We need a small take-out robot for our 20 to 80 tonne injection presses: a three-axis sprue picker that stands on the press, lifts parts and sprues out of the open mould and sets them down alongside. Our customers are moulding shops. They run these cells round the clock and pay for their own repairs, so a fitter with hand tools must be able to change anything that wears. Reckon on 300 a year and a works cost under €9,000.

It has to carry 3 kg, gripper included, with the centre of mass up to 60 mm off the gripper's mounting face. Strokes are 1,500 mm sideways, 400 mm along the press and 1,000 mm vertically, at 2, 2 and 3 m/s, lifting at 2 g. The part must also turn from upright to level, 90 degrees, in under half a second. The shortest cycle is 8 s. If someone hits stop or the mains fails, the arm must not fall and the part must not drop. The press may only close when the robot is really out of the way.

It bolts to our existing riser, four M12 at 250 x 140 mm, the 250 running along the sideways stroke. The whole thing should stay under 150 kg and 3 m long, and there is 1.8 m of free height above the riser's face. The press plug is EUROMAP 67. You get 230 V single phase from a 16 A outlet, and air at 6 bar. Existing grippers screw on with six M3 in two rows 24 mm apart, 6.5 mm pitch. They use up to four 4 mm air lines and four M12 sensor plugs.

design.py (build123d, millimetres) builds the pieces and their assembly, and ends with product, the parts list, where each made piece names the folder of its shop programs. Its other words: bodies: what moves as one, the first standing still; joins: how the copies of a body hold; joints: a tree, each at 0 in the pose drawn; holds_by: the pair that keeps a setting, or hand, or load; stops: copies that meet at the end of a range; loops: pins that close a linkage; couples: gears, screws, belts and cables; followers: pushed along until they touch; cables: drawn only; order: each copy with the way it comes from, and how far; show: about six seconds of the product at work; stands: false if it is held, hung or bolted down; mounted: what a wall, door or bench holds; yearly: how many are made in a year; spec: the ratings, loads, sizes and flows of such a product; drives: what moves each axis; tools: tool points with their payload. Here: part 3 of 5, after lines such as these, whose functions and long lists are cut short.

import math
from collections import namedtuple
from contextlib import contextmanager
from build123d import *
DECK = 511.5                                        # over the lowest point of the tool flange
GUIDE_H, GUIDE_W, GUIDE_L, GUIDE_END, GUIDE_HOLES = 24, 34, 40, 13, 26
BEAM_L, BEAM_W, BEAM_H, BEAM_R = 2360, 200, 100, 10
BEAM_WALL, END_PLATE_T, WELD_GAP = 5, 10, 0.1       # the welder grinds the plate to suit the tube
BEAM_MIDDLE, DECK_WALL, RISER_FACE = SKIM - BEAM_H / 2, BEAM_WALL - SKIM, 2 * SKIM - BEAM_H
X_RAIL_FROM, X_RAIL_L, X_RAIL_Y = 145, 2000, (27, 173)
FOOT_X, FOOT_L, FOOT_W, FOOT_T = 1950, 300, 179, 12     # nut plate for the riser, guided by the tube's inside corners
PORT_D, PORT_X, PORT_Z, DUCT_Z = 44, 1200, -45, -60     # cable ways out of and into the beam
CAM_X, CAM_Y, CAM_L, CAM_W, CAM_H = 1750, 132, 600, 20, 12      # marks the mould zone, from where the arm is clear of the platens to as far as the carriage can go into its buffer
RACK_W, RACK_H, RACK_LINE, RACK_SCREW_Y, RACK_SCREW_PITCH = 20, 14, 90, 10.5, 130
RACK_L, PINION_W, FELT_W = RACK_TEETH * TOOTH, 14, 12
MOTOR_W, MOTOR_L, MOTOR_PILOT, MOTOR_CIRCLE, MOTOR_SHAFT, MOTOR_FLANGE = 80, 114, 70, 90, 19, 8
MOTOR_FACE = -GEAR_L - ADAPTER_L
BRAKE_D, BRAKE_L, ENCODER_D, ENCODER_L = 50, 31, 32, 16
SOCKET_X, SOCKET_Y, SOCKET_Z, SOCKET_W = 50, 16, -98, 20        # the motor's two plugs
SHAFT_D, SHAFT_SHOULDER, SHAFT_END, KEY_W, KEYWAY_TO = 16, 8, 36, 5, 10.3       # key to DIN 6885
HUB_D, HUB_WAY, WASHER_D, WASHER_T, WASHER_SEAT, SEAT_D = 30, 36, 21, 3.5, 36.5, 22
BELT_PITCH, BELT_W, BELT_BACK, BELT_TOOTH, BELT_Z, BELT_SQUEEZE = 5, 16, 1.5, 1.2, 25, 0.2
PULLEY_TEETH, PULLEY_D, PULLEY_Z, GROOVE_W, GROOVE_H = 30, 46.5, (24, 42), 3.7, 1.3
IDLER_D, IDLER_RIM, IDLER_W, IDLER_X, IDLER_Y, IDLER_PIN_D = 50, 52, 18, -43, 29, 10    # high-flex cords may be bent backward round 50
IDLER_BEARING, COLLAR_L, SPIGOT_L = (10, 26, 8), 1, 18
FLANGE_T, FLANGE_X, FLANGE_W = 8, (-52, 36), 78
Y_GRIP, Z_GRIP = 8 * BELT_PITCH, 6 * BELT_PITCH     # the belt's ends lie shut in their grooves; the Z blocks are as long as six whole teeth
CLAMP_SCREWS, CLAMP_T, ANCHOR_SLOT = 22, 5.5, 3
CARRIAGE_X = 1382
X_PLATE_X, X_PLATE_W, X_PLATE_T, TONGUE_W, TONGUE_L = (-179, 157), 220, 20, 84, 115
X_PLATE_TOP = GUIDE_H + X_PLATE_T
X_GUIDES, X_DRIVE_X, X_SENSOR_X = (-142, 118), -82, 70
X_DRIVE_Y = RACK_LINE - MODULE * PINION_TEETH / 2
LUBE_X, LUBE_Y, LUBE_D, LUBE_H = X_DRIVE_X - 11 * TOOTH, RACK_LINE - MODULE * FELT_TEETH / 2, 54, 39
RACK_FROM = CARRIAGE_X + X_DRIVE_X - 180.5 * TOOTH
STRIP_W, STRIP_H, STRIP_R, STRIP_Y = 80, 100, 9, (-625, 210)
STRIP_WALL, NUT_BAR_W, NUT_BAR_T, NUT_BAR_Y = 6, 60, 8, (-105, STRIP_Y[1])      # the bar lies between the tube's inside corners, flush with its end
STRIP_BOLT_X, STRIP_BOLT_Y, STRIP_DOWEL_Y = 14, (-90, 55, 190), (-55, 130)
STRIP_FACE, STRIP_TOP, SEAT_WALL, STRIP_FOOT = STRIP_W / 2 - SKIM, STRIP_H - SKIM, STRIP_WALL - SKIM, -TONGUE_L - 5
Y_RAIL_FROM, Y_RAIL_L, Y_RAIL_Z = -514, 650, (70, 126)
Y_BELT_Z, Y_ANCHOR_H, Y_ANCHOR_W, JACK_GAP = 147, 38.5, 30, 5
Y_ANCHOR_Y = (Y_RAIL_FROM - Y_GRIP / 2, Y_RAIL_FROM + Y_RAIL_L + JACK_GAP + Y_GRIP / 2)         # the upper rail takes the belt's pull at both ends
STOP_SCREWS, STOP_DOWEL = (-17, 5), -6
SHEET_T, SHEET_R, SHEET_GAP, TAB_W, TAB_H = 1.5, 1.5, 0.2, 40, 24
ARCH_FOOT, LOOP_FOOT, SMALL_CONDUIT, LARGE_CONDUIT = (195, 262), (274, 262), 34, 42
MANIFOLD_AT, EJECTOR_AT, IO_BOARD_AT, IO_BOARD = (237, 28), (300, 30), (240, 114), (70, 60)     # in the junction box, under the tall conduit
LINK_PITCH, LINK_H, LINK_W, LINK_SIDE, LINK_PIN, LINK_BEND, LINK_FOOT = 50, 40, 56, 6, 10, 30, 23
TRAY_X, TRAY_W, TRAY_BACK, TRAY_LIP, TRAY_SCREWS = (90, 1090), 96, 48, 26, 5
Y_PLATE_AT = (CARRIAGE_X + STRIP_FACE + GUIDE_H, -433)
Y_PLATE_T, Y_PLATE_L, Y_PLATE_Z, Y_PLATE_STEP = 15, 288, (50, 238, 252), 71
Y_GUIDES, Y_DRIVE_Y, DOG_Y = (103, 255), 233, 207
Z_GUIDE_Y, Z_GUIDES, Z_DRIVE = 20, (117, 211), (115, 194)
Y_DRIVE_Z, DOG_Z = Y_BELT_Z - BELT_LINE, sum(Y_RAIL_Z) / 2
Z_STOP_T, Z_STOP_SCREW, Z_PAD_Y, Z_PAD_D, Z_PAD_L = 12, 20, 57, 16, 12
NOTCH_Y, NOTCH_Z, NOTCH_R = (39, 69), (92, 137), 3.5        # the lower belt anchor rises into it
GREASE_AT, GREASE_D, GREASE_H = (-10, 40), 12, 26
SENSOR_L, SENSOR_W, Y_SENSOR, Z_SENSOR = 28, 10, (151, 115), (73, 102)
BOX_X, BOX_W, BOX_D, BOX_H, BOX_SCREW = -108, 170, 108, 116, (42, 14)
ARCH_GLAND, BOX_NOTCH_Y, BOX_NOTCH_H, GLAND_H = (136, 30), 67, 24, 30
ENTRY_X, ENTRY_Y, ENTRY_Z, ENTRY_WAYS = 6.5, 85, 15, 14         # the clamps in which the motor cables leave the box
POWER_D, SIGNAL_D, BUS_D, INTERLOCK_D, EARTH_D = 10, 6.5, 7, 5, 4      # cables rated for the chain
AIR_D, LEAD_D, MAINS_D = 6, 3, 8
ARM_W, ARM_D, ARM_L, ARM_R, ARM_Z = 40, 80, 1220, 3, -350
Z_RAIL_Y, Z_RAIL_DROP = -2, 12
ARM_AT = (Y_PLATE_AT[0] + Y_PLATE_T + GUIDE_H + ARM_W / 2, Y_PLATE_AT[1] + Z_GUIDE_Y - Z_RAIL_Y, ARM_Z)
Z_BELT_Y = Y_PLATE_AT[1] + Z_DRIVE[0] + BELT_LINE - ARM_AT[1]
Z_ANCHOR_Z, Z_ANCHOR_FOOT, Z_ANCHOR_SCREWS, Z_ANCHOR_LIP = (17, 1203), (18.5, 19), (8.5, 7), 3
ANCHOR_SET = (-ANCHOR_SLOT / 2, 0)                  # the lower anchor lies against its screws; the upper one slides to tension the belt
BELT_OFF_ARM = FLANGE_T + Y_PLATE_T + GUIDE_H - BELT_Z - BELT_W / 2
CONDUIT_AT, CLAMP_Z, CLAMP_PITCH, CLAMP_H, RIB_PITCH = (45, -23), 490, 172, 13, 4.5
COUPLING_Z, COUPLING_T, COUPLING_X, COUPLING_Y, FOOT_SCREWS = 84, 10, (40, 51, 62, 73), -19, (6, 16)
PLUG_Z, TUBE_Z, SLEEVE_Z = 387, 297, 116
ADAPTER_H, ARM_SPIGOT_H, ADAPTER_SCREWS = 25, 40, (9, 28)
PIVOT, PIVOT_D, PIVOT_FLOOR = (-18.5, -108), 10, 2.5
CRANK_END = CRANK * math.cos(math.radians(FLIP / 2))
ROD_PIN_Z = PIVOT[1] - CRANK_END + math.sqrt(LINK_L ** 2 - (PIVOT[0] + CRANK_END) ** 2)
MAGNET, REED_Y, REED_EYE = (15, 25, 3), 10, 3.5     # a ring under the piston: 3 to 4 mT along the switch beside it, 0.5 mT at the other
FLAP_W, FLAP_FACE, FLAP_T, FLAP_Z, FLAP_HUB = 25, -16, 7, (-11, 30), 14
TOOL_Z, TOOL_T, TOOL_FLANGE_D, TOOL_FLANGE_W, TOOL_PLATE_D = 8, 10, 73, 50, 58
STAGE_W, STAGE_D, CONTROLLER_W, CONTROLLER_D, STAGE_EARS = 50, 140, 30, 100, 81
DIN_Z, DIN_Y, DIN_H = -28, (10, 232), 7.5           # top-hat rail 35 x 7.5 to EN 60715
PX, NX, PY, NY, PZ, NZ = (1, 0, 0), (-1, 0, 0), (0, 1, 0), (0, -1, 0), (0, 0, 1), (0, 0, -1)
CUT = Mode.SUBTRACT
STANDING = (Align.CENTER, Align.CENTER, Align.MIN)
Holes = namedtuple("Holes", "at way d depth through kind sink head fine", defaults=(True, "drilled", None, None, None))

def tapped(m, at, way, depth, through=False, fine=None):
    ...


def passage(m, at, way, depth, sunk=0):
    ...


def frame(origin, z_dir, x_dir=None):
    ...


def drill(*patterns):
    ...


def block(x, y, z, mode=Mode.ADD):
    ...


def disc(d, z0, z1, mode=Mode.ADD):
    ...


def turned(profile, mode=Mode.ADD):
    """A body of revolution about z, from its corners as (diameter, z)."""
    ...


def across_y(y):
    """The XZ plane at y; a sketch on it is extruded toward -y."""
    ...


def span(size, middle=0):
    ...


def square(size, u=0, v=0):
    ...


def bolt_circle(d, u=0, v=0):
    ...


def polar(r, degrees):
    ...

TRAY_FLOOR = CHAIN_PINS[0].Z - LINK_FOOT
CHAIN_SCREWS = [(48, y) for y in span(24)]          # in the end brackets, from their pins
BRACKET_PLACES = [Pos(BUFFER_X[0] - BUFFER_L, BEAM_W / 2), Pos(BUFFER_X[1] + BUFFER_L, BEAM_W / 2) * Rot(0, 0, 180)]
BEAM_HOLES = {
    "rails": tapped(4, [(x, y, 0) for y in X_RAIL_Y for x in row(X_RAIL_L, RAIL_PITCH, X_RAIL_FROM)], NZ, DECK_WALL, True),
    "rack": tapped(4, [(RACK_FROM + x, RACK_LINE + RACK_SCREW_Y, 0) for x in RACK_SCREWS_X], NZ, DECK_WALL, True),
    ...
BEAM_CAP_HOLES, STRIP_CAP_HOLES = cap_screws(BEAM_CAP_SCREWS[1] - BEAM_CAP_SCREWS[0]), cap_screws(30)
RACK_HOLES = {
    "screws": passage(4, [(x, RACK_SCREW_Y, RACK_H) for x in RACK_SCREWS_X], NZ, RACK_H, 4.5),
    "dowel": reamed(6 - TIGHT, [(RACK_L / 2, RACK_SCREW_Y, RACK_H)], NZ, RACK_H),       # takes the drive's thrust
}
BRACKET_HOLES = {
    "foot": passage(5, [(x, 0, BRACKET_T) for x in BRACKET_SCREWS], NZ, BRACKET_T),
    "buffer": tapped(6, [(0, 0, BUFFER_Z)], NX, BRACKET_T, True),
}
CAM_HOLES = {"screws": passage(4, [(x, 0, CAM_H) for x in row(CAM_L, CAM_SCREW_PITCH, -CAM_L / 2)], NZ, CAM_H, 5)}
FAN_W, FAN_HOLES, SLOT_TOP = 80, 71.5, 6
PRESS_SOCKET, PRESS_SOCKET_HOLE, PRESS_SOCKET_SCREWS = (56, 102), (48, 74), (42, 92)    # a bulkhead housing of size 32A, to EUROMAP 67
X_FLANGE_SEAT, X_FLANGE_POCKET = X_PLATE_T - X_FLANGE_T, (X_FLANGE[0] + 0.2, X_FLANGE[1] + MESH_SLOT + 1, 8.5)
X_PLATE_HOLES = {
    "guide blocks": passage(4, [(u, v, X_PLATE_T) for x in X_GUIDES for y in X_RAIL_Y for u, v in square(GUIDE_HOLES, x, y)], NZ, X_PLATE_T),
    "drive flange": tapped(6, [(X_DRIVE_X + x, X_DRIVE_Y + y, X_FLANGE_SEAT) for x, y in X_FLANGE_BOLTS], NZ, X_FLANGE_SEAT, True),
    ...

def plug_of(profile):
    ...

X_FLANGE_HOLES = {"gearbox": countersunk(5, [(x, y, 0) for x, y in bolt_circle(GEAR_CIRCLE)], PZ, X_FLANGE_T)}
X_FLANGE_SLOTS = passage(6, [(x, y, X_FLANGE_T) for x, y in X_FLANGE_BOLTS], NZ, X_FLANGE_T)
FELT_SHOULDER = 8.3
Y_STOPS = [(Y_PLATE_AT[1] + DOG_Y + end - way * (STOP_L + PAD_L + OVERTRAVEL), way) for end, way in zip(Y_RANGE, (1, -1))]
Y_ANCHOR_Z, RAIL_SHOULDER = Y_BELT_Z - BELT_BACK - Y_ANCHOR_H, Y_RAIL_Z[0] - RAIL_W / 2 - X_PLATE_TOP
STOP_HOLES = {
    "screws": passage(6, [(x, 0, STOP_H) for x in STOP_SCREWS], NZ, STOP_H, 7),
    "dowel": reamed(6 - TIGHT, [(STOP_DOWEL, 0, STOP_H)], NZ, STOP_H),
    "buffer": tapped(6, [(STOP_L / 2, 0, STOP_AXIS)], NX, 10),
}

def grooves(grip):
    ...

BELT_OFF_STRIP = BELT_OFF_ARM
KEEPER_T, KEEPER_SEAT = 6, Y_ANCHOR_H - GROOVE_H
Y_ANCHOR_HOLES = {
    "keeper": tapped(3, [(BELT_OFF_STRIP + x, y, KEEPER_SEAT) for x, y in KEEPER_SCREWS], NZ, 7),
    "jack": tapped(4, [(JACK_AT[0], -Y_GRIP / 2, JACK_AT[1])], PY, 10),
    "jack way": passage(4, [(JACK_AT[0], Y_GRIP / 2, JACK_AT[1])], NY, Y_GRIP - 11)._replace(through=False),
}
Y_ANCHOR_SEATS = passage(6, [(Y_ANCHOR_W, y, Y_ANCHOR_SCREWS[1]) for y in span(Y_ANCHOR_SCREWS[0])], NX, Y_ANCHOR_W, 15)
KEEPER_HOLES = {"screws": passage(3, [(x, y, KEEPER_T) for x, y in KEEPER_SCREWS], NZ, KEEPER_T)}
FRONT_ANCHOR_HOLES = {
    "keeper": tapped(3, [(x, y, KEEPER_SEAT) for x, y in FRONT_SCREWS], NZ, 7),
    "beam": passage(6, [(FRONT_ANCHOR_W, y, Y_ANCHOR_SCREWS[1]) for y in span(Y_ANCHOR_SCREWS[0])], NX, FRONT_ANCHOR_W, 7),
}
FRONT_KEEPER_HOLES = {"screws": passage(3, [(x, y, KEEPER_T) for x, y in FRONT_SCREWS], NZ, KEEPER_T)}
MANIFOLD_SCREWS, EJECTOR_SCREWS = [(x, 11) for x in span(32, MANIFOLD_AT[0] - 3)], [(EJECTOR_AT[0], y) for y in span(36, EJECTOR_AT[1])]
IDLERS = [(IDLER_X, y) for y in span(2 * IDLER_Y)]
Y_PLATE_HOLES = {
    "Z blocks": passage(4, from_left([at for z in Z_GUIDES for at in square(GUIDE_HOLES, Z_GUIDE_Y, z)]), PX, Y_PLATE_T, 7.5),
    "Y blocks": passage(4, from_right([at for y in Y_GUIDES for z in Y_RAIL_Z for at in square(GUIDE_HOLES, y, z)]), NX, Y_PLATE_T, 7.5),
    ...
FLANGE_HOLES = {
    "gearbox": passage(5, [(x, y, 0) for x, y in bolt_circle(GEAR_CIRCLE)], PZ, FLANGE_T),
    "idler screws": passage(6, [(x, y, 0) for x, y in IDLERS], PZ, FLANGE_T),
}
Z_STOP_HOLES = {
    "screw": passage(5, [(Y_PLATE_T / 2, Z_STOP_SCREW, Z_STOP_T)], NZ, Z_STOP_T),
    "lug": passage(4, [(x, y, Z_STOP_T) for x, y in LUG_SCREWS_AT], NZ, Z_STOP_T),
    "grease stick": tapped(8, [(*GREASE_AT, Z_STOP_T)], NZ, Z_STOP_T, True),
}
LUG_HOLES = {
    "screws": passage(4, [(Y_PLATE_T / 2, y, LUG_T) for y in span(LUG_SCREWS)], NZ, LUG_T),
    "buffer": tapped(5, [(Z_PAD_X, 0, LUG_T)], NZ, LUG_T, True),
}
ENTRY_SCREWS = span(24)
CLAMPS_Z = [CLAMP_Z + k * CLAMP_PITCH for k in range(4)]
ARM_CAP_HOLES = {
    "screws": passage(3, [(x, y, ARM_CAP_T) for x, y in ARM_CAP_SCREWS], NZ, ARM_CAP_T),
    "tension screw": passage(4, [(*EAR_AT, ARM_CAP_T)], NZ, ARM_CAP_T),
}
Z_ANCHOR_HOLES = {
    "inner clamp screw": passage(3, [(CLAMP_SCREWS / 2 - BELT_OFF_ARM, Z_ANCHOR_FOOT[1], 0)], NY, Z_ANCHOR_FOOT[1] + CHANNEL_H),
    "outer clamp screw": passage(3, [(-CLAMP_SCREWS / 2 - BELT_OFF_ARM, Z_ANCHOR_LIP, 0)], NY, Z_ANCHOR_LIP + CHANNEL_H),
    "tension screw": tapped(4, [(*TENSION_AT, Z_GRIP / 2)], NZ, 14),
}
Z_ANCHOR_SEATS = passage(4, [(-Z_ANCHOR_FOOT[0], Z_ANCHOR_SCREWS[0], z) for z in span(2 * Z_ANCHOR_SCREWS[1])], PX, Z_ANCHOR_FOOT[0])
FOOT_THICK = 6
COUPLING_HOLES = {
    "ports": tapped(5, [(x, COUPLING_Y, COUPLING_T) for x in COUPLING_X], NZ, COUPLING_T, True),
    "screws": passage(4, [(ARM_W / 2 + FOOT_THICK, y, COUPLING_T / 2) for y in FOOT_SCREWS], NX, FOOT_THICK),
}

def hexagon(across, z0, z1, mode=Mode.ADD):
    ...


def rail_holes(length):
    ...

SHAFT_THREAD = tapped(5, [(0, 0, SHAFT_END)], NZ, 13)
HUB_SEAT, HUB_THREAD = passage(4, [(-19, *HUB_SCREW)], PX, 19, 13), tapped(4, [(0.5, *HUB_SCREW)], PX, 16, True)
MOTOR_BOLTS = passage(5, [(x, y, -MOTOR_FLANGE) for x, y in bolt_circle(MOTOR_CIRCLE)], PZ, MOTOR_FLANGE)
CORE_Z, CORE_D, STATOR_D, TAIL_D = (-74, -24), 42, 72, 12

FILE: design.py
def make_motor_housing(tail):                       # from its flange
    with BuildPart() as housing:
        block(span(MOTOR_W), span(MOTOR_W), (-MOTOR_L, 0))
        chamfer(housing.edges().filter_by(Axis.Z), 2)
        with BuildSketch(Plane.XY.offset(-MOTOR_FLANGE)), GridLocations(MOTOR_W, MOTOR_W, 2, 2):
            RectangleRounded(28, 28, 5.5)
        extrude(amount=MOTOR_FLANGE + 6 - MOTOR_L, mode=CUT)
        with PolarLocations(0, 4):                  # the seams of the end shields, and the ribs of the stator's case
            for z in (-19, -41, -79):
                block((MOTOR_W / 2 - 0.6, MOTOR_W / 2), span(MOTOR_W), span(1, z), CUT)
            for y in span(32):
                block((MOTOR_W / 2 - 0.6, MOTOR_W / 2), span(2, y), (-79, -19), CUT)
        with GridLocations(MOTOR_W - 12, MOTOR_W / 2, 2, 2):        # the heads of the tie screws
            disc(6, -MOTOR_L - 1.5, -MOTOR_L)
        disc(MOTOR_PILOT - 0.02, 0, 3)
        with Locations(*[(SOCKET_X, y) for y in span(2 * SOCKET_Y)]):
            block(span(SOCKET_W), span(SOCKET_W - 2), span(SOCKET_W, SOCKET_Z))
        turned([(0, 3), (20.1, 3), (20.1, -10), (STATOR_D, -10), (STATOR_D, -88), (TAIL_D + 0.1, -88), (TAIL_D + 0.1, -94), (50, -94), (50, -111), (0, -111)], CUT)
        if tail:
            disc(TAIL_D + 0.1, -MOTOR_L, -111, CUT)
        drill(MOTOR_BOLTS, Holes([(x, y, -MOTOR_L) for x, y in bolt_circle(MOTOR_CIRCLE)], PZ, 9.5, 6))
    return housing.part


def make_motor_stator():
    low, high = CORE_Z
    return plug_of([(CORE_D + 1, low), (48, low), (48, low - 10), (66, low - 10), (66, low), (STATOR_D, low), (STATOR_D, high), (66, high), (66, high + 10), (48, high + 10), (48, high), (CORE_D + 1, high)])


def make_motor_rotor(tail):
    end = -MOTOR_L - BRAKE_L - ENCODER_L + 4 if tail else -107
    return plug_of([(0, end), (TAIL_D, end), (TAIL_D, -87.9), (26, -87.9), (26, CORE_Z[0]), (CORE_D, CORE_Z[0]), (CORE_D, CORE_Z[1]), (26, CORE_Z[1]), (26, -10.1), (20, -10.1), (20, 3),
                    (MOTOR_SHAFT, 3), (MOTOR_SHAFT, 29.5), (MOTOR_SHAFT - 1, 30), (0, 30)])


def make_motor_encoder():
    return plug_of([(TAIL_D + 0.2, -94), (40, -94), (40, -109), (0, -109), (0, -107.5), (TAIL_D + 0.2, -107.5)])


def make_brake():                                   # friction plate, armature and magnet, from the motor's tail
    return plug_of([(TAIL_D + 0.2, 0), (BRAKE_D + 3, 0), (BRAKE_D + 3, -3), (BRAKE_D - 7, -3), (BRAKE_D - 7, -6), (BRAKE_D + 1, -6), (BRAKE_D + 1, -9), (BRAKE_D - 2, -9), (BRAKE_D - 2, -10),
                    (BRAKE_D, -10), (BRAKE_D, 1 - BRAKE_L), (BRAKE_D - 2, -BRAKE_L), (TAIL_D + 0.2, -BRAKE_L)])


def make_brake_encoder():
    return plug_of([(TAIL_D + 0.2, 0), (ENCODER_D, 0), (ENCODER_D, 1 - ENCODER_L), (ENCODER_D - 2, -ENCODER_L), (0, -ENCODER_L), (0, 3 - ENCODER_L), (TAIL_D + 0.2, 3 - ENCODER_L)])


BELT_TOOTH_SHAPE = [(-1.75, 0), (-1.2, BELT_TOOTH), (1.2, BELT_TOOTH), (1.75, 0)]


def make_belt_run(between, grip):
    """The straight belt between the middles of two clamps: x along it, its teeth toward +y, and its back drawn into the idlers and clamps that press on y = 0."""
    count = round(between / BELT_PITCH)
    teeth = [(grooves(grip)[0] + k * between / count + u, BELT_BACK + v) for k in range(count + grip // BELT_PITCH) for u, v in BELT_TOOTH_SHAPE]
    start, end = -grip / 2, between + grip / 2
    with BuildPart() as belt:
        with BuildSketch():
            Polygon((start, -BELT_SQUEEZE), (start, BELT_BACK), *teeth, (end, BELT_BACK), (end, -BELT_SQUEEZE), align=None)
        extrude(amount=BELT_W / 2, both=True)
    return belt.part


def make_belt_loop():
    land, idler, centre = PULLEY_D / 2 + 0.02, IDLER_D / 2 + 0.02, Vector(IDLER_X, IDLER_Y)
    back = land + BELT_BACK
    wrap = math.degrees(math.atan2(IDLER_Y, IDLER_X) - math.acos((back + idler) / centre.length))
    on_idler = lambda r, a: centre + Vector(polar(r, -a))
    leave, meet = 180 - wrap, 180                   # where it comes onto the idler, and where it goes on as the run
    with BuildSketch() as half:
        with BuildLine():
            for r, s in ((land, idler + BELT_BACK), (back, idler)):
                ThreePointArc((r, 0), polar(r, wrap / 2), polar(r, wrap))
                Line(polar(r, wrap), on_idler(s, leave))
                ThreePointArc(on_idler(s, leave), on_idler(s, (leave + meet) / 2), on_idler(s, meet))
            Line((land, 0), (back, 0))
            Line(on_idler(idler, meet), on_idler(idler + BELT_BACK, meet))
        make_face()
    straight = on_idler(idler + BELT_BACK, leave) - Vector(polar(land, wrap))
    step = 360 / PULLEY_TEETH
    seats = [(Vector(polar(land, k * step)), k * step + 90) for k in range(int(wrap / step) + 1)]
    along = (len(seats) * step - wrap) / step * BELT_PITCH
    while along < straight.length:
        seats.append((Vector(polar(land, wrap)) + straight.normalized() * along, wrap + 90))
        along += BELT_PITCH
    angle = leave + math.degrees((along - straight.length) / (idler + 0.9))
    while angle < meet - 5:
        seats.append((on_idler(idler + BELT_BACK, angle), -angle - 90))
        angle += math.degrees(BELT_PITCH / (idler + 0.9))
    with BuildPart() as belt:
        with BuildSketch(Plane.XY.offset(BELT_Z)):
            add(half.sketch)
            with Locations(*[Pos(at) * Rot(0, 0, turn) for at, turn in seats]):
                Polygon((-1.75, -0.3), *BELT_TOOTH_SHAPE, (1.75, -0.3), align=None)
            mirror(about=Plane.XZ)
        extrude(amount=BELT_W)
    return belt.part


def make_lubricator():
    with BuildPart() as pot:
        turned([(3, -7), (10, -7), (10, 0), (LUBE_D - 2, 0), (LUBE_D, 1), (LUBE_D, LUBE_H - 1.5), (LUBE_D - 3, LUBE_H), (10, LUBE_H), (10, LUBE_H + 4), (0, LUBE_H + 4), (0, LUBE_H - 8), (LUBE_D - 5, LUBE_H - 8), (LUBE_D - 5, 4), (3, 4)])
    return pot.part


def make_grease_stick():
    return plug_of([(3, -Z_STOP_T - 4), (6.5, -Z_STOP_T - 4), (6.5, -8), (8, -8), (8, 0), (GREASE_D, 0), (GREASE_D, GREASE_H - 2), (GREASE_D - 4, GREASE_H), (0, GREASE_H), (0, 2), (3, 2)])


def make_grease_fitting():
    with BuildPart() as fitting:
        turned([(2, -5), (5, -5), (5, 0), (6.5, 0), (6.5, 11), (5, 12), (LEAD_D, 12), (LEAD_D, 6), (2, 6)])
        hexagon(8, 0, 4)
        disc(2, 0, 4, CUT)
    return fitting.part


SENSOR_HOLES = passage(3, [(x, 0, SENSOR_W) for x in span(SENSOR_L / 2)], NZ, SENSOR_W, 3.2)


def make_sensor():
    with BuildPart() as sensor:
        Box(SENSOR_L, SENSOR_W, SENSOR_W, align=STANDING)
        drill(SENSOR_HOLES)
    return sensor.part


# ---------------------------------------------------------------- bought: cable chain, conduits and air
def leaf(pivot, other, way):
    """The half of a side plate that is round at one pivot and cut clear of its neighbour at the other."""
    with BuildSketch() as shape:
        with Locations((pivot, 0)):
            Circle(LINK_H / 2)
        Polygon((pivot, -LINK_H / 2), (other - 12 * way, -LINK_H / 2), (other - 12 * way, 0), (other - 4 * way, 0), (other - 4 * way, LINK_H / 2), (pivot, LINK_H / 2), align=None)
        with Locations((other, 0)):
            Circle(LINK_H / 2 + 0.4, mode=CUT)
    return shape.sketch


def bracket_threads(x):
    return tapped(4, [(x, y, LINK_FOOT) for _, y in CHAIN_SCREWS], NZ, 6, True)


FIXED_THREADS, MOVING_THREADS = bracket_threads(LINK_PITCH - CHAIN_SCREWS[0][0]), bracket_threads(CHAIN_SCREWS[0][0])


def make_chain_link(foot=None):
    """Eyes at x = 0 and pins at the pitch; it bends toward -z. An end bracket has a foot in place of one of them."""
    outer, inner = leaf(0, LINK_PITCH, 1), leaf(LINK_PITCH, 0, -1)
    side, lap = LINK_W / 2, LINK_SIDE / 2 - 0.1
    with BuildPart() as link:
        extrude(across_y(side) * outer, lap, NY)
        extrude(across_y(side - LINK_SIDE) * inner, lap, PY)
        extrude(across_y(side) * (outer & inner), LINK_SIDE, NY)
        with Locations(frame((0, side - LINK_SIDE, 0), PY)):
            disc(LINK_PIN + 0.2, 0, LINK_SIDE, CUT)
        with Locations(frame((LINK_PITCH, side - LINK_SIDE, 0), PY)):
            disc(LINK_PIN, 0, LINK_SIDE - 0.6)
        for z in (1.5 - LINK_H / 2, LINK_H / 2 - 1.5):
            block(span(18, LINK_PITCH / 2), (0, side - LINK_SIDE), span(3, z))
        if foot:
            x = foot.at[0][0]
            end = x + math.copysign(10, x - LINK_PITCH / 2)
            block((LINK_PITCH / 2, 3 * end), (0, side), span(LINK_H), CUT)
            block((LINK_PITCH / 2, end), (side - LINK_SIDE, side), (-8, LINK_FOOT))
            block((LINK_PITCH / 2, end), (0, side), (LINK_FOOT - 6, LINK_FOOT))
        mirror(about=Plane.XZ)
        if foot:
            drill(foot)
    return link.part


# Each line's diameter and its lane, across and upward: in the chain, in the beam, and in the short conduit
Lanes = namedtuple("Lanes", "d chain beam arch", defaults=(None, None))
LINES = {
    "x motor": Lanes(POWER_D, (-15.5, 5.5), (-10.5, 7)), "y motor": Lanes(POWER_D, (-4, 5.5), (0, 7), (5.2, -3.5)), "z motor": Lanes(POWER_D, (7.5, 5.5), (10.5, 7), (-5.2, -3.5)),
    "x encoder": Lanes(SIGNAL_D, (-17.5, -5), (-11, -2)), "y encoder": Lanes(SIGNAL_D, (-10, -5), (-4, -2), (7.4, 5)), "z encoder": Lanes(SIGNAL_D, (-2.5, -5), (3, -2), (-7.4, 5)),
    "bus": Lanes(BUS_D, (5.5, -5), (10.5, -2)), "interlock": Lanes(INTERLOCK_D, (13, -5), (2, -8.5)), "earth": Lanes(EARTH_D, (18.5, -5), (8, -8.5), (0, 9.6)),
    "air": Lanes(AIR_D, (17.5, 5.5)), "y switch": Lanes(LEAD_D, None, None, (0, 3.6)), "z switch": Lanes(LEAD_D, None, None, (0, -10.3)),
}
RELIEF_X = 34


def make_strain_relief():                           # grips the ten lanes, between the cheeks of an end bracket
    with BuildPart() as relief:
        Box(12, LINK_W - 2 * LINK_SIDE, 24)
        drill(*[Holes([(6, *line.chain)], NX, line.d, 12) for line in LINES.values() if line.chain])
    return relief.part


ENTRY_THREADS = tapped(3, [(0, y, 0) for y in ENTRY_SCREWS], PZ, 7)


def make_cable_entry():
    with BuildPart() as entry:
        block((-12, 4), span(34), (0, BOX_NOTCH_H - SHEET_T - 0.5))
        drill(ENTRY_THREADS, *[Holes([(4, y, ENTRY_Z - SHEET_T)], NX, d, 16) for y, d in zip(span(ENTRY_WAYS), (POWER_D, SIGNAL_D))])
    return entry.part


CONDUIT_Z = (CLAMPS_Z[0] - CLAMP_H / 2, CLAMPS_Z[-1] + 30)


def make_conduit():
    count = int((CONDUIT_Z[1] - CONDUIT_Z[0]) / RIB_PITCH)
    rib = [(LARGE_CONDUIT, 0), (LARGE_CONDUIT, 0.5), (LARGE_CONDUIT - 4, 0.62), (LARGE_CONDUIT - 4, 0.88)]
    ribs = [(d, (k + u) * RIB_PITCH) for k in range(count) for d, u in rib]
    return plug_of([(LARGE_CONDUIT - 6, 0), *ribs, (LARGE_CONDUIT, count * RIB_PITCH), (LARGE_CONDUIT, CONDUIT_Z[1] - CONDUIT_Z[0]), (LARGE_CONDUIT - 6, CONDUIT_Z[1] - CONDUIT_Z[0])])


CLAMP_FOOT = passage(4, [(ARM_W / 2 + FOOT_THICK, y, 0) for y in FOOT_SCREWS], NX, FOOT_THICK)


def make_conduit_clamp():
    x, y = CONDUIT_AT
    with BuildPart() as clamp:
        with Locations(CONDUIT_AT):
            disc(LARGE_CONDUIT + 7, *span(CLAMP_H))
        block((ARM_W / 2, x), span(LARGE_CONDUIT - 8, y), span(CLAMP_H))
        block((ARM_W / 2, ARM_W / 2 + FOOT_THICK), (y, FOOT_SCREWS[1] + 6), span(CLAMP_H))
        block((x + LARGE_CONDUIT / 2 + 1, x + LARGE_CONDUIT / 2 + 10), span(10, y), span(CLAMP_H))      # its latch
        with Locations(CONDUIT_AT):
            disc(LARGE_CONDUIT, *span(CLAMP_H), CUT)
        drill(CLAMP_FOOT)
    return clamp.part


TUBE_D, FITTING_L = 4, 12


def make_fitting():
    return plug_of([(2.5, -3.5), (5, -3.5), (5, 0), (9.5, 0), (9.5, FITTING_L - 3.5), (6.5, FITTING_L - 3), (6.5, FITTING_L - 1), (8.5, FITTING_L - 1), (8.5, FITTING_L), (TUBE_D, FITTING_L), (TUBE_D, 3), (2.5, 3)])


def make_blanking_plug():
    return plug_of([(0, -8), (TUBE_D, -8), (TUBE_D, 0), (6.5, 0), (6.5, 9), (4, 10), (4, 15), (7, 15), (7, 17), (0, 17)])


def make_restrictor():
    return plug_of([(2, -3.5), (5, -3.5), (5, 0), (9, 0), (9, 10), (7, 11), (7, 17), (8, 17), (8, 21), (6, 22), (0, 22), (0, 8), (2, 8)])


REED_HOLES = passage(2.5, [(0, 0, 5)], NZ, 5)


def make_reed_switch():
    with BuildPart() as switch:
        block(span(13, -REED_EYE), span(7), (0, 5))
        drill(REED_HOLES)
    return switch.part


LEAD_WAY = 3.1


def make_lead_socket():                             # its lead comes in from above, a gripper's plug from below
    return plug_of([(0, -4), (13, -4), (13, 4), (11, 5), (11, 15), (7, 27), (LEAD_WAY, 27), (LEAD_WAY, 0), (0, 0)])


MANIFOLD_H, EJECTOR_H = 44, 46
MANIFOLD_THREADS = tapped(4, [(x, y, SHEET_T) for x, y in MANIFOLD_SCREWS], PZ, 10 - SHEET_T, True)
EJECTOR_THREADS = tapped(3, [(x, y, SHEET_T) for x, y in EJECTOR_SCREWS], PZ, 7)


def make_manifold():                                # two valves, an air tap and the supply plate on a sub-base, from the junction box's underside
    x, y = MANIFOLD_AT
    with BuildPart() as manifold:
        block(span(52, x), span(46, y), (SHEET_T, 10))
        for k in range(4):
            block(span(10, x + 12 * k - 18), (y - 11, y + 23), (10, MANIFOLD_H))
        drill(MANIFOLD_THREADS)
    return manifold.part


def make_ejector():
    x, y = EJECTOR_AT
    with BuildPart() as ejector:
        block(span(14, x), span(50, y), (SHEET_T, 30))
        block(span(14, x), span(26, y + 12), (30, EJECTOR_H))
        with Locations((x, y - 13)):
            disc(12, 30, EJECTOR_H + 8)
        drill(EJECTOR_THREADS)
    return ejector.part


REGULATOR_HOLES = passage(4, [(x, 40, 0) for x in span(28)], NY, 40)


def make_regulator():
    with BuildPart() as regulator:
        block(span(40), (0, 40), span(30))
        with Locations((0, 20)):
            add(plug_of([(0, -55), (12, -55), (30, -46), (32, -15), (28, -15), (28, 22), (26, 38), (0, 38)]))
        with Locations(frame((20, 20, 0), PX)):     # the slide valve that shuts the air off, with its inlet for 8 mm tube
            disc(18, 0, 26)
            disc(8, 10, 26, CUT)
        drill(REGULATOR_HOLES)
    return regulator.part


# ---------------------------------------------------------------- bought: electrics
STAGE_HOLES = passage(4, [(3, 0, z) for z in span(2 * STAGE_EARS)], NX, 3)


def make_stage(width, depth):
    """A book-shaped unit with a finned side and four plugs on its front."""
    with BuildPart() as stage:
        block((0, depth), span(width), span(150))
        block((0, 3), span(width), span(2 * STAGE_EARS + 12))
        block((4, depth - 3), (14 - width / 2, width / 2 - 2), span(146), CUT)
        for x in range(10, depth - 20, 10):
            block((x, x + 6), (-width / 2, 10 - width / 2), span(150), CUT)
        for z in STAGE_PLUGS.values():
            block((depth, depth + 12), span(16), span(24, z))
        drill(STAGE_HOLES)
    return stage.part


STAGE_PLUGS = {"supply": 54, "control": 22, "encoder": -10, "motor": -47}
DIN_HOLES = passage(4, [(1, y, 0) for y in (DIN_Y[0] + 10, DIN_Y[1] - 10)], NX, 1)


def make_din_rail():
    hat = [(0, 13.5), (DIN_H - 1, 13.5), (DIN_H - 1, 17.5), (DIN_H, 17.5), (DIN_H, 12.5), (1, 12.5)]
    with BuildPart() as rail:
        with BuildSketch(across_y(DIN_Y[1])):
            Polygon(*hat, *[(x, -z) for x, z in reversed(hat)], align=None)
        extrude(amount=DIN_Y[1] - DIN_Y[0])
        drill(DIN_HOLES)
    return rail.part


DIN_TALL, DIN_TERMINAL = 80, 30


def make_din_unit(width, depth):
    """From the rail's face: terminals on its two shoulders, and a clip behind."""
    with BuildPart() as unit:
        block((-3, depth - 14), span(width), span(DIN_TALL))
        block((0, depth), span(width), span(45))
        block((3, depth - 17), span(width - 4), span(DIN_TALL - 6), CUT)
        block((-1, 0), span(width), span(35), CUT)
        block((-3, 0), span(width), span(33.8), CUT)
        for z in span(39):
            block((-3, 2), span(width), span(1.5, z), CUT)
    return unit.part


def ears(height):
    return passage(4, [(x, 0, height) for x in span(110)], NZ, height)


def make_floor_unit(width, height):
    with BuildPart() as unit:
        block(span(122), span(width), (0, 2))
        block(span(92), span(width), (0, height))
        drill(ears(2))
    return unit.part


FAN_THREADS = tapped(4, [(x, y, 0) for x, y in square(FAN_HOLES)], PZ, 10)
GRILLE_HOLES = passage(4, [(x, y, 5) for x, y in square(FAN_HOLES)], NZ, 5)


def make_fan():
    with BuildPart() as fan:
        Box(FAN_W, FAN_W, 25, align=STANDING)
        disc(FAN_W - 4, 0, 25, CUT)
        disc(32, 0, 23)
        with PolarLocations(0, 4):
            block((0, FAN_W / 2), span(3), (0, 3))
        with PolarLocations(25, 7), Locations(Pos(0, 0, 14) * Rot(40, 0, 0)):
            Box(23, 20, 1.2)
        drill(FAN_THREADS)
    return fan.part


def make_fan_filter():
    with BuildPart() as grille:
        Box(FAN_W + 4, FAN_W + 4, 5, align=STANDING)
        for y in range(-28, 29, 7):
            block(span(60), span(5.5, y), (0, 5), CUT)
        drill(GRILLE_HOLES)
    return grille.part


ISOLATOR_THREADS = tapped(4, [(x, y, 0) for x, y in square(36)[::3]], PZ, 10)
ISOLATOR_L = 45


def make_isolator():                                # z into the cabinet
    with BuildPart() as switch:
        Box(46, 46, ISOLATOR_L, align=STANDING)
        disc(22, -8, 0)
        block(span(6), span(20), (-24, -8))
        drill(ISOLATOR_THREADS)
    return switch.part


PRESS_SOCKET_THREADS = tapped(4, [(x, y, 0) for x in span(PRESS_SOCKET_SCREWS[0]) for y in span(PRESS_SOCKET_SCREWS[1])], PZ, 6, True)


def make_press_socket():                            # two inserts of 25 contacts; z into the cabinet
    with BuildPart() as socket:
        block(span(PRESS_SOCKET[0]), span(PRESS_SOCKET[1]), (0, 6))
        block(span(PRESS_SOCKET_HOLE[0] - 1), span(PRESS_SOCKET_HOLE[1] - 1), (-22, 18))
        block(span(PRESS_SOCKET_HOLE[0] - 6), span(PRESS_SOCKET_HOLE[1] - 6), (-22, -8), CUT)
        drill(PRESS_SOCKET_THREADS)
    return socket.part


def make_pendant_socket():
    return plug_of([(0, -14), (25, -14), (25, 0), (32, 0), (32, 3), (26, 3), (26, 18), (21, 18), (21, 6), (0, 6)])


TERMINAL_HOLES = passage(4, [(x, 0, 3) for x in span(70)], NZ, 3)


def make_terminal_strip():
    with BuildPart() as strip:
        block(span(82), span(24), (0, 3))
        for k in range(8):
            block(span(6, 7 * k - 24.5), span(24), (3, 18))
        drill(TERMINAL_HOLES)
    return strip.part


# ---------------------------------------------------------------- where each copy goes, in the order of assembly
# Screws of the guides, drives, belt anchors, arm and wrist go in with medium thread locker.
PLACES, BODIES, JOINS, STEPS, SCREWS = {}, {"frame": []}, [], [[]], {}
LIFT = Pos(0, 0, DECK)


def copy(piece, body, place):
    PLACES.setdefault(piece, []).append(LIFT * place)
    name = f"{piece}-{len(PLACES[piece])}"
    BODIES.setdefault(body, []).append(name)
    return name


def toward(place, way):
    return [round(v, 4) for v in (place * Pos(*way)).position - place.position]


def on(place, point):
    return (place * Pos(*point)).position


def step(names, way=None, travel=None, **how):
    STEPS[-1].append({"put": names, **({"from": list(way), "travel": travel} if way else {}), **how})
    return names


def fit(piece, body, places, way=None, travel=None, join=None, **how):
    """One step: copies of a piece, where they come from, and what they are joined to."""
    names = step([copy(piece, body, p) for p in (places if isinstance(places, list) else [places])], way, travel, **how)
    JOINS.extend([name, *join] for name in names if join)
    return names[0]


def mouths(place, holes, deeper=0):
    """A frame on each hole of a pattern, with z pointing out of it."""
    return [place * frame(Vector(at) + Vector(holes.way) * deeper, -Vector(holes.way)) for at in holes.at]


def screw(size, body, place, holes, under=0, travel=None):
    """Screws, such as "Cap 4x12", in a pattern of holes; under: what lies between their heads and the holes."""
    head, thread = size.split()
    m, length = thread.split("x")
    piece = f"{head} screw M{m}x{length}"
    SCREWS[piece] = head, float(m), int(length)
    seats = mouths(place, holes, (holes.sink[1] if holes.sink else 0) - under)
    return fit(piece, body, seats, toward(seats[0], PZ), travel or int(length) + 12)


def press_in(piece, body, place, holes, sheet, deeper=0, flip=False):
    seats = [p * Rot(180 * flip, 0, 0) for p in mouths(place, holes, deeper)]
    return fit(piece, body, seats, toward(place, -Vector(holes.way)), 30, join=(sheet, "press"))


@contextmanager
def group(name, way=None, travel=None, **how):
    """What is built aside, and then fitted as one."""
    STEPS.append([])
    yield
    steps = STEPS.pop()
    STEPS[-1].append({"group": name, "steps": steps})
    step(["@" + name], way, travel, **how)


def guide(body, place, way, travel):
    step([copy("Guide block", body, place), copy("Guide end", body, place), copy("Guide end", body, place * Rot(0, 0, 180))], way, travel)


def gland(size, body, place, wall, kind=None):
    fit((kind or size) + " gland", body, place, toward(place, PZ), 30)
    fit(size + " lock nut", body, place * Pos(0, 0, -wall) * Rot(180, 0, 0), toward(place, NZ), 12)


def gearbox(axis, carrier, wheel, place, kind, turn=0):
    case, rotor = place * Rot(0, 0, turn), axis + " rotor"
    return step([copy(kind + " housing", carrier, case), copy(kind + " adapter", carrier, case), copy(kind + " output", wheel, place), copy(kind + " input", rotor, case)], toward(place, NZ), 70)


def motor(axis, carrier, place, kind, hub, turn=0):
    flange, rotor = place * Pos(0, 0, MOTOR_FACE), axis + " rotor"
    names = [copy(kind + " housing", carrier, flange), copy(kind + " stator", carrier, flange), copy(kind + " rotor", rotor, flange)]
    if kind == "Motor":
        names.append(copy("Motor encoder", carrier, flange))
    else:
        names += [copy("Brake", carrier, flange * Pos(0, 0, -MOTOR_L)), copy("Brake motor encoder", carrier, flange * Pos(0, 0, -MOTOR_L - BRAKE_L))]
    step(names, toward(place, NZ), 60)
    JOINS.append([names[2], hub, "clamp"])
    screw("Cap 5x20", carrier, flange, MOTOR_BOLTS, travel=170)
    screw("Cap 4x20", rotor, place * Rot(0, 0, turn), HUB_SEAT, travel=60)
    return names[1:3]


def wheel_on_shaft(piece, body, place):
    name = fit(piece, body, place, toward(place, PZ), 60)
    fit("Shaft washer", body, place * Pos(0, 0, WASHER_SEAT), toward(place, PZ), 30)
    screw("Countersunk 5x16", body, place, SHAFT_THREAD, WASHER_SEAT + WASHER_T - SHAFT_END)
    return name


def belt_drive(axis, place, kind, motor_kind, bolts):
    """Flange, idlers, gearbox, pulley and motor of the Y or the Z axis."""
    out, carrier, idlers = toward(place, PZ), "y carriage", []
    pins = [place * Pos(x, y, FLANGE_T + Y_PLATE_T) for x, y in IDLERS]
    fit("Idler pin", carrier, pins, out, 40)
    fit("Drive flange", carrier, place, toward(place, NZ), 30)
    screw("Cap 6x16", carrier, place, FLANGE_HOLES["idler screws"])
    gears = gearbox(axis, carrier, axis + " pulley", place, kind)
    screw("Cap 5x25", carrier, Y_PLATE, bolts)
    pulley = wheel_on_shaft("Pulley", axis + " pulley", place)
    for k, pin in enumerate(pins, 1):
        body, roller = f"{axis} idler {k}", pin * Pos(0, 0, COLLAR_L)
        with group(body, out, 40):
            idlers.append(fit("Idler", body, roller))
            for z, way in ((0, NZ), (IDLER_W - IDLER_BEARING[2], PZ)):
                rings = step([copy("Idler bearing outer", body, roller * Pos(0, 0, z)), copy("Idler bearing inner", carrier, roller * Pos(0, 0, z))], toward(place, way), 20)
                JOINS.append([rings[0], idlers[-1], "press"])       # against a shoulder
        fit("Clip", carrier, roller * Pos(0, 0, IDLER_W + 0.1), toward(place, NX), 20)
    return dict(gears=gears, pulley=pulley, idlers=idlers, pins=pins, motor=motor(axis, carrier, place, motor_kind, gears[3]), place=place)


def stop(body, place, size, buffer=True):
    name = fit("Stop block", body, place, toward(place, PZ), 40)
    fit("Dowel 6x20", body, place * Pos(STOP_DOWEL, 0, -SEAT_WALL), toward(place, PZ), 40, join=(name, "press"))
    screw(size, body, place, STOP_HOLES["screws"])
    if buffer:
        fit("Small buffer", body, mouths(place, STOP_HOLES["buffer"]), toward(place, PX), 16)


def buffer_lug(place, size, travel):
    out, carrier = toward(place, PZ), "y carriage"
    fit("Buffer lug", carrier, place, out, travel)
    screw(size, carrier, place, LUG_HOLES["screws"], travel=travel)
    fit("Z buffer", carrier, mouths(place, LUG_HOLES["buffer"]), out, travel)


def earth_point(body, place, lugs=(0,), nut=True, **how):
    """A serrated washer on bare metal, a lug for each wire, and their nut."""
    fit("Lock washer", body, place, **how)
    seats = [place * Pos(0, 0, 0.5 + 0.8 * k) * Rot(0, 0, turn) for k, turn in enumerate(lugs)]
    for seat_at in seats:
        fit("Earth lug", body, seat_at, **how)
    if nut:
        fit("Earth nut", body, seats[-1] * Pos(0, 0, 0.8), **how)
    return seats


def sensor(piece, body, place):
    fit(piece, body, place, toward(place, PZ), 30)
    screw("Cap 3x12", body, place, SENSOR_HOLES)


BEAM, CABINET, TRAY = Pos(), Pos(BEAM_L, 0, 0), Pos(TRAY_X[0], BEAM_W, TRAY_FLOOR)
CARRIAGE = Pos(CARRIAGE_X, 0, 0)
X_PLATE, STRIP, JBOX = CARRIAGE * Pos(0, 0, GUIDE_H), CARRIAGE * Pos(0, 0, X_PLATE_TOP), CARRIAGE * Pos(0, X_PLATE_W, 0)
STRIP_SIDE = CARRIAGE_X + STRIP_FACE
Y_PLATE = Pos(*Y_PLATE_AT, 0)
BOX = Y_PLATE * Pos(BOX_X, Y_PLATE_STEP, Y_PLATE_Z[2])
ARM = Pos(*ARM_AT)
WRIST = ARM * Pos(0, 0, -ADAPTER_H)
FLAP = WRIST * Pos(0, *PIVOT)
X_DRIVE = CARRIAGE * frame((X_DRIVE_X, X_DRIVE_Y, X_PLATE_TOP), NZ, PY)
Y_DRIVE = Y_PLATE * frame((Y_PLATE_T + FLANGE_T, Y_DRIVE_Y, Y_DRIVE_Z), NX, PZ)
Z_DRIVE_PLACE = Y_PLATE * frame((-FLANGE_T, *Z_DRIVE), PX, PY)
FELT_AXIS = CARRIAGE * frame((LUBE_X, LUBE_Y, GUIDE_H), NZ, PY)

# 1. Main beam, with rails and rack
F = "frame"
fit("Main beam", F, BEAM)
fit("Foot plate", F, Pos(FOOT_X, BEAM_W / 2, RISER_FACE + DECK_WALL), PX, BEAM_L - FOOT_X + FOOT_L)
screw("Countersunk 6x16", F, BEAM, BEAM_HOLES["foot plate"])
fit("End plate", F, frame((BEAM_L - END_PLATE_T, 0, 0), PX, PY), PX, 40, join=("Main beam-1", "weld"))       # MAG, ground flush
fit("Beam grommet", F, frame((PORT_X, BEAM_W - BEAM_WALL, PORT_Z), PY), PY, 30, join=("Main beam-1", "snap"))
for y in X_RAIL_Y:
    fit("X rail", F, Pos(X_RAIL_FROM, y, 0), PZ, 40)
    screw("Cap 4x12", F, Pos(X_RAIL_FROM, y, 0), rail_holes(X_RAIL_L))
RACK = Pos(RACK_FROM, RACK_LINE, 0)
fit("Rack", F, RACK, PZ, 40)
press_in("Dowel 6x20", F, RACK, RACK_HOLES["dowel"], "Rack-1", flip=True)
screw("Cap 4x14", F, RACK, RACK_HOLES["screws"])
fit("Zone cam", F, Pos(CAM_X, CAM_Y, 0), PZ, 40)
screw("Cap 4x12", F, Pos(CAM_X, CAM_Y, 0), CAM_HOLES["screws"])
for y in X_RAIL_Y:
    for x in reversed(X_GUIDES):
        guide("x carriage", CARRIAGE * Pos(x, y, 0), NX, CARRIAGE_X + x + 60)

# 2. X carriage, with strip beam and drive
X = "x carriage"
with group("X carriage", PZ, 100):
    fit("X plate", X, X_PLATE)
    fit("Strip beam", X, STRIP, PZ, 40)
    fit("Nut bar", X, STRIP * Pos(0, 0, SEAT_WALL), PY, NUT_BAR_Y[1] - NUT_BAR_Y[0] + 30)
    screw("Button 8x35", X, X_PLATE, X_PLATE_HOLES["strip beam"])
    fit("Dowel 6x24", X, [X_PLATE * Pos(0, y, 0) for y in STRIP_DOWEL_Y], NZ, 40, join=("X plate-1", "press"))
    fit("Felt axle", X, FELT_AXIS, NZ, 30, join=("X plate-1", "press"))
    fit("Felt pinion", "felt pinion", FELT_AXIS * Pos(0, 0, FELT_SHOULDER + 0.15), NZ, 30)
    fit("Clip", X, FELT_AXIS * Pos(0, 0, FELT_SHOULDER + FELT_W + 0.35), NY, 20)
    sensor("Zone switch", X, CARRIAGE * frame((X_SENSOR_X, CAM_Y, GUIDE_H), NZ, PY))
    for z in Y_RAIL_Z:
        rail = frame((STRIP_SIDE, Y_RAIL_FROM, z), PX, PY)
        fit("Y rail", X, rail, PX, 40)
        screw("Cap 4x12", X, rail, rail_holes(Y_RAIL_L))
screw("Cap 4x25", X, X_PLATE, X_PLATE_HOLES["guide blocks"])
X_FOOT = X_PLATE * Pos(X_DRIVE_X, X_DRIVE_Y, X_FLANGE_SEAT)
with group("X drive", PZ, 300):
    fit("X drive flange", X, X_FOOT)
    X_GEARS = gearbox("x", X, "x pinion", X_DRIVE, "Gearbox", 90)
    screw("Countersunk 5x16", X, X_FOOT, X_FLANGE_HOLES["gearbox"])
    wheel_on_shaft("Pinion", "x pinion", X_DRIVE)
    X_MOTOR = motor("x", X, X_DRIVE, "Motor", X_GEARS[3], 90)
screw("Cap 6x20", X, X_FOOT, X_FLANGE_SLOTS)        # tightened with 0.2 of backlash at the rack's tightest place
fit("Lubricator", X, CARRIAGE * Pos(LUBE_X, LUBE_Y, X_PLATE_TOP), PZ, 260)
for place in BRACKET_PLACES:
    fit("Buffer bracket", F, place, PZ, 60)
    screw("Button 5x10", F, place, BRACKET_HOLES["foot"])
    fit("X buffer", F, mouths(place, BRACKET_HOLES["buffer"]), toward(place, PX), 30)
for y, way in Y_STOPS:
    stop(X, frame((STRIP_SIDE, y, DOG_Z), PX, (0, way, 0)), "Cap 6x20")
for z in Y_RAIL_Z:
    for y in reversed(Y_GUIDES):
        guide("y carriage", frame((STRIP_SIDE, Y_PLATE_AT[1] + y, z), PX, PY), NY, Y_PLATE_AT[1] + y - STRIP_Y[0] + 40)

# 3. Y carriage, with both belt drives
Y = "y carriage"
with group("Y carriage", PX, 400):
    fit("Y plate", Y, Y_PLATE)
    for z in Z_GUIDES:
        guide(Y, frame((ARM_AT[0] - ARM_W / 2, Y_PLATE_AT[1] + Z_GUIDE_Y, z), NX, PZ), PX, 40)
    screw("Cap 4x12", Y, Y_PLATE, Y_PLATE_HOLES["Z blocks"])
    stop(Y, Y_PLATE * frame((0, DOG_Y, DOG_Z), NX, PY), "Cap 6x25", buffer=False)
    buffer_lug(Y_PLATE * Pos(0, Z_PAD_Y, NOTCH_Z[1]) * Rot(180, 0, 0), "Cap 4x14", 100)
    fit("Grease fitting", Y, mouths(Y_PLATE, Y_PLATE_HOLES["grease way"]), NX, 20)
    sensor("Home switch", Y, Y_PLATE * frame((0, *Y_SENSOR), NX, PY))               # sees the front stop block, 2 mm over it
    sensor("Home switch", Y, Y_PLATE * frame((Y_PLATE_T, *Z_SENSOR), PX, PZ))       # sees the lower belt anchor, 2 mm behind it, while the arm is up
    Z_AXIS = belt_drive("z", Z_DRIVE_PLACE, "Z gearbox", "Brake motor", Y_PLATE_HOLES["Z gearbox"])
    Y_AXIS = belt_drive("y", Y_DRIVE, "Gearbox", "Motor", Y_PLATE_HOLES["Y gearbox"])
    Z_STOP = Y_PLATE * Pos(0, 0, Y_PLATE_Z[1])
    fit("Z stop", Y, Z_STOP, PZ, 40)
    screw("Cap 5x20", Y, Z_STOP, Z_STOP_HOLES["screw"])
    buffer_lug(Z_STOP * Pos(0, Z_PAD_Y, Z_STOP_T), "Cap 4x25", 40)
    fit("Grease stick", Y, mouths(Z_STOP, Z_STOP_HOLES["grease stick"]), PZ, 30)
screw("Cap 4x12", Y, Y_PLATE, Y_PLATE_HOLES["Y blocks"])
FRONT_ANCHOR, BACK_ANCHOR = (Pos(STRIP_SIDE, y, Y_ANCHOR_Z) for y in Y_ANCHOR_Y)
for piece, place, holes in (("Front anchor", FRONT_ANCHOR, FRONT_ANCHOR_HOLES["beam"]), ("Y anchor", BACK_ANCHOR, Y_ANCHOR_SEATS)):
    fit(piece, X, place, PX, 40)
    screw("Cap 6x20", X, place, holes)
screw("Cap 4x50", X, BACK_ANCHOR, Y_ANCHOR_HOLES["jack way"], 50 - JACK_GAP - Y_GRIP)       # bears on the rail's end, and tensions the belt to 550 N
step([copy("Y belt", X, frame((STRIP_SIDE + BELT_OFF_STRIP, Y_ANCHOR_Y[0], Y_BELT_Z), NX, PY)), copy("Y belt loop", Y, Y_DRIVE)], in_place="threaded")
for piece, place, holes in (("Front keeper", FRONT_ANCHOR, FRONT_KEEPER_HOLES), ("Belt keeper", BACK_ANCHOR * Pos(BELT_OFF_STRIP, 0, 0), KEEPER_HOLES)):
    fit(piece, X, place * Pos(0, 0, KEEPER_SEAT), PZ, 30)
    screw("Button 3x12", X, place * Pos(0, 0, KEEPER_SEAT), holes["screws"])
for place, way in ((STRIP * Pos(0, STRIP_Y[0], STRIP_TOP), NY), (STRIP * Pos(0, STRIP_Y[1], STRIP_TOP) * Rot(0, 0, 180), PY)):
    fit("Strip cap", X, place, way, 40)
    screw("Button 4x6", X, place, STRIP_CAP_HOLES)

# 4. Arm
A = "arm"
Z_ANCHORS = [ARM * Pos(-ARM_W / 2, Z_BELT_Y, z) for z in Z_ANCHOR_Z]
with group("Arm", PZ, 800):
    fit("Arm profile", A, ARM)
    Z_RAIL = ARM * frame((-ARM_W / 2, Z_RAIL_Y, 0), NX, PZ)
    fit("Z rail", A, Z_RAIL, NX, 40)
    screw("Cap 4x14", A, Z_RAIL, rail_holes(ARM_L))
    fit("Arm cap", A, ARM * Pos(0, 0, ARM_L), PZ, 30)
    screw("Button 3x10", A, ARM * Pos(0, 0, ARM_L), ARM_CAP_HOLES["screws"])
    for z in CLAMPS_Z:
        clamp = fit("Conduit clamp", A, ARM * Pos(0, 0, z), PX, 40)
        screw("Cap 4x12", A, ARM * Pos(0, 0, z), CLAMP_FOOT)
        JOINS.append(["Arm conduit-1", clamp, "clamp"])
    fit("Arm conduit", A, ARM * Pos(*CONDUIT_AT, CONDUIT_Z[0]), PZ, ARM_L - CONDUIT_Z[0] + 20)
for place, by in zip(Z_ANCHORS, ANCHOR_SET):
    fit("Z anchor", A, place, NX, 40)
    screw("Cap 4x25", A, place * Pos(0, 0, by), Z_ANCHOR_SEATS)
screw("Button 4x16", A, ARM * Pos(0, 0, ARM_L), ARM_CAP_HOLES["tension screw"])     # draws the upper anchor until the belt has 550 N
step([copy("Z belt", A, Z_ANCHORS[0] * frame((-BELT_OFF_ARM, 0, 0), PX, PZ)), copy("Z belt loop", Y, Z_DRIVE_PLACE)], in_place="threaded")
for place in Z_ANCHORS:
    fit("Belt clamp", A, place * frame((-BELT_OFF_ARM, -BELT_BACK - CLAMP_T, 0), PY, PX), path=[[0, -1.5, 0], [-60, 0, 0]])
    screw("Button 3x25", A, place, Z_ANCHOR_HOLES["inner clamp screw"])
    screw("Button 3x10", A, place, Z_ANCHOR_HOLES["outer clamp screw"])
COUPLINGS = ARM * Pos(0, 0, COUPLING_Z)
fit("Coupling bracket", A, COUPLINGS, PX, 40)
screw("Cap 4x12", A, COUPLINGS, COUPLING_HOLES["screws"])
fit("Push-in fitting", A, mouths(COUPLINGS, COUPLING_HOLES["ports"]), PZ, 20)
for x in COUPLING_X:
    port = COUPLINGS * frame((x, COUPLING_Y, 0), NZ)
    fitting = fit("Push-in fitting", A, port, NZ, 20)
    fit("Blanking plug", A, port * Pos(0, 0, FITTING_L), NZ, 20, join=(fitting, "press"))     # the fitting's collet grips it
PLUGS_AT = [(x - 1, COUPLING_Y - 8 + 12 * (k % 2)) for k, x in enumerate(COUPLING_X)]
TUBES_AT = [(x + 2 + 2 * k, COUPLING_Y) for k, x in enumerate(COUPLING_X)]
for at in PLUGS_AT[1::2] + PLUGS_AT[::2]:
    fit("Lead socket", A, ARM * Pos(*at, PLUG_Z), NY, 60)
fit("Tube sleeve", A, [ARM * Pos(x, COUPLING_Y, SLEEVE_Z) for x in COUPLING_X], NY, 60)

# 5. Wrist, built and tested on the bench
ROD_PIN, CRANK_PIN = on(WRIST, (0, 0, ROD_PIN_Z)), on(FLAP, (0, CRANK_END, -CRANK_END))
TOOL = FLAP * frame((0, FLAP_FACE, TOOL_Z), NY, PX)
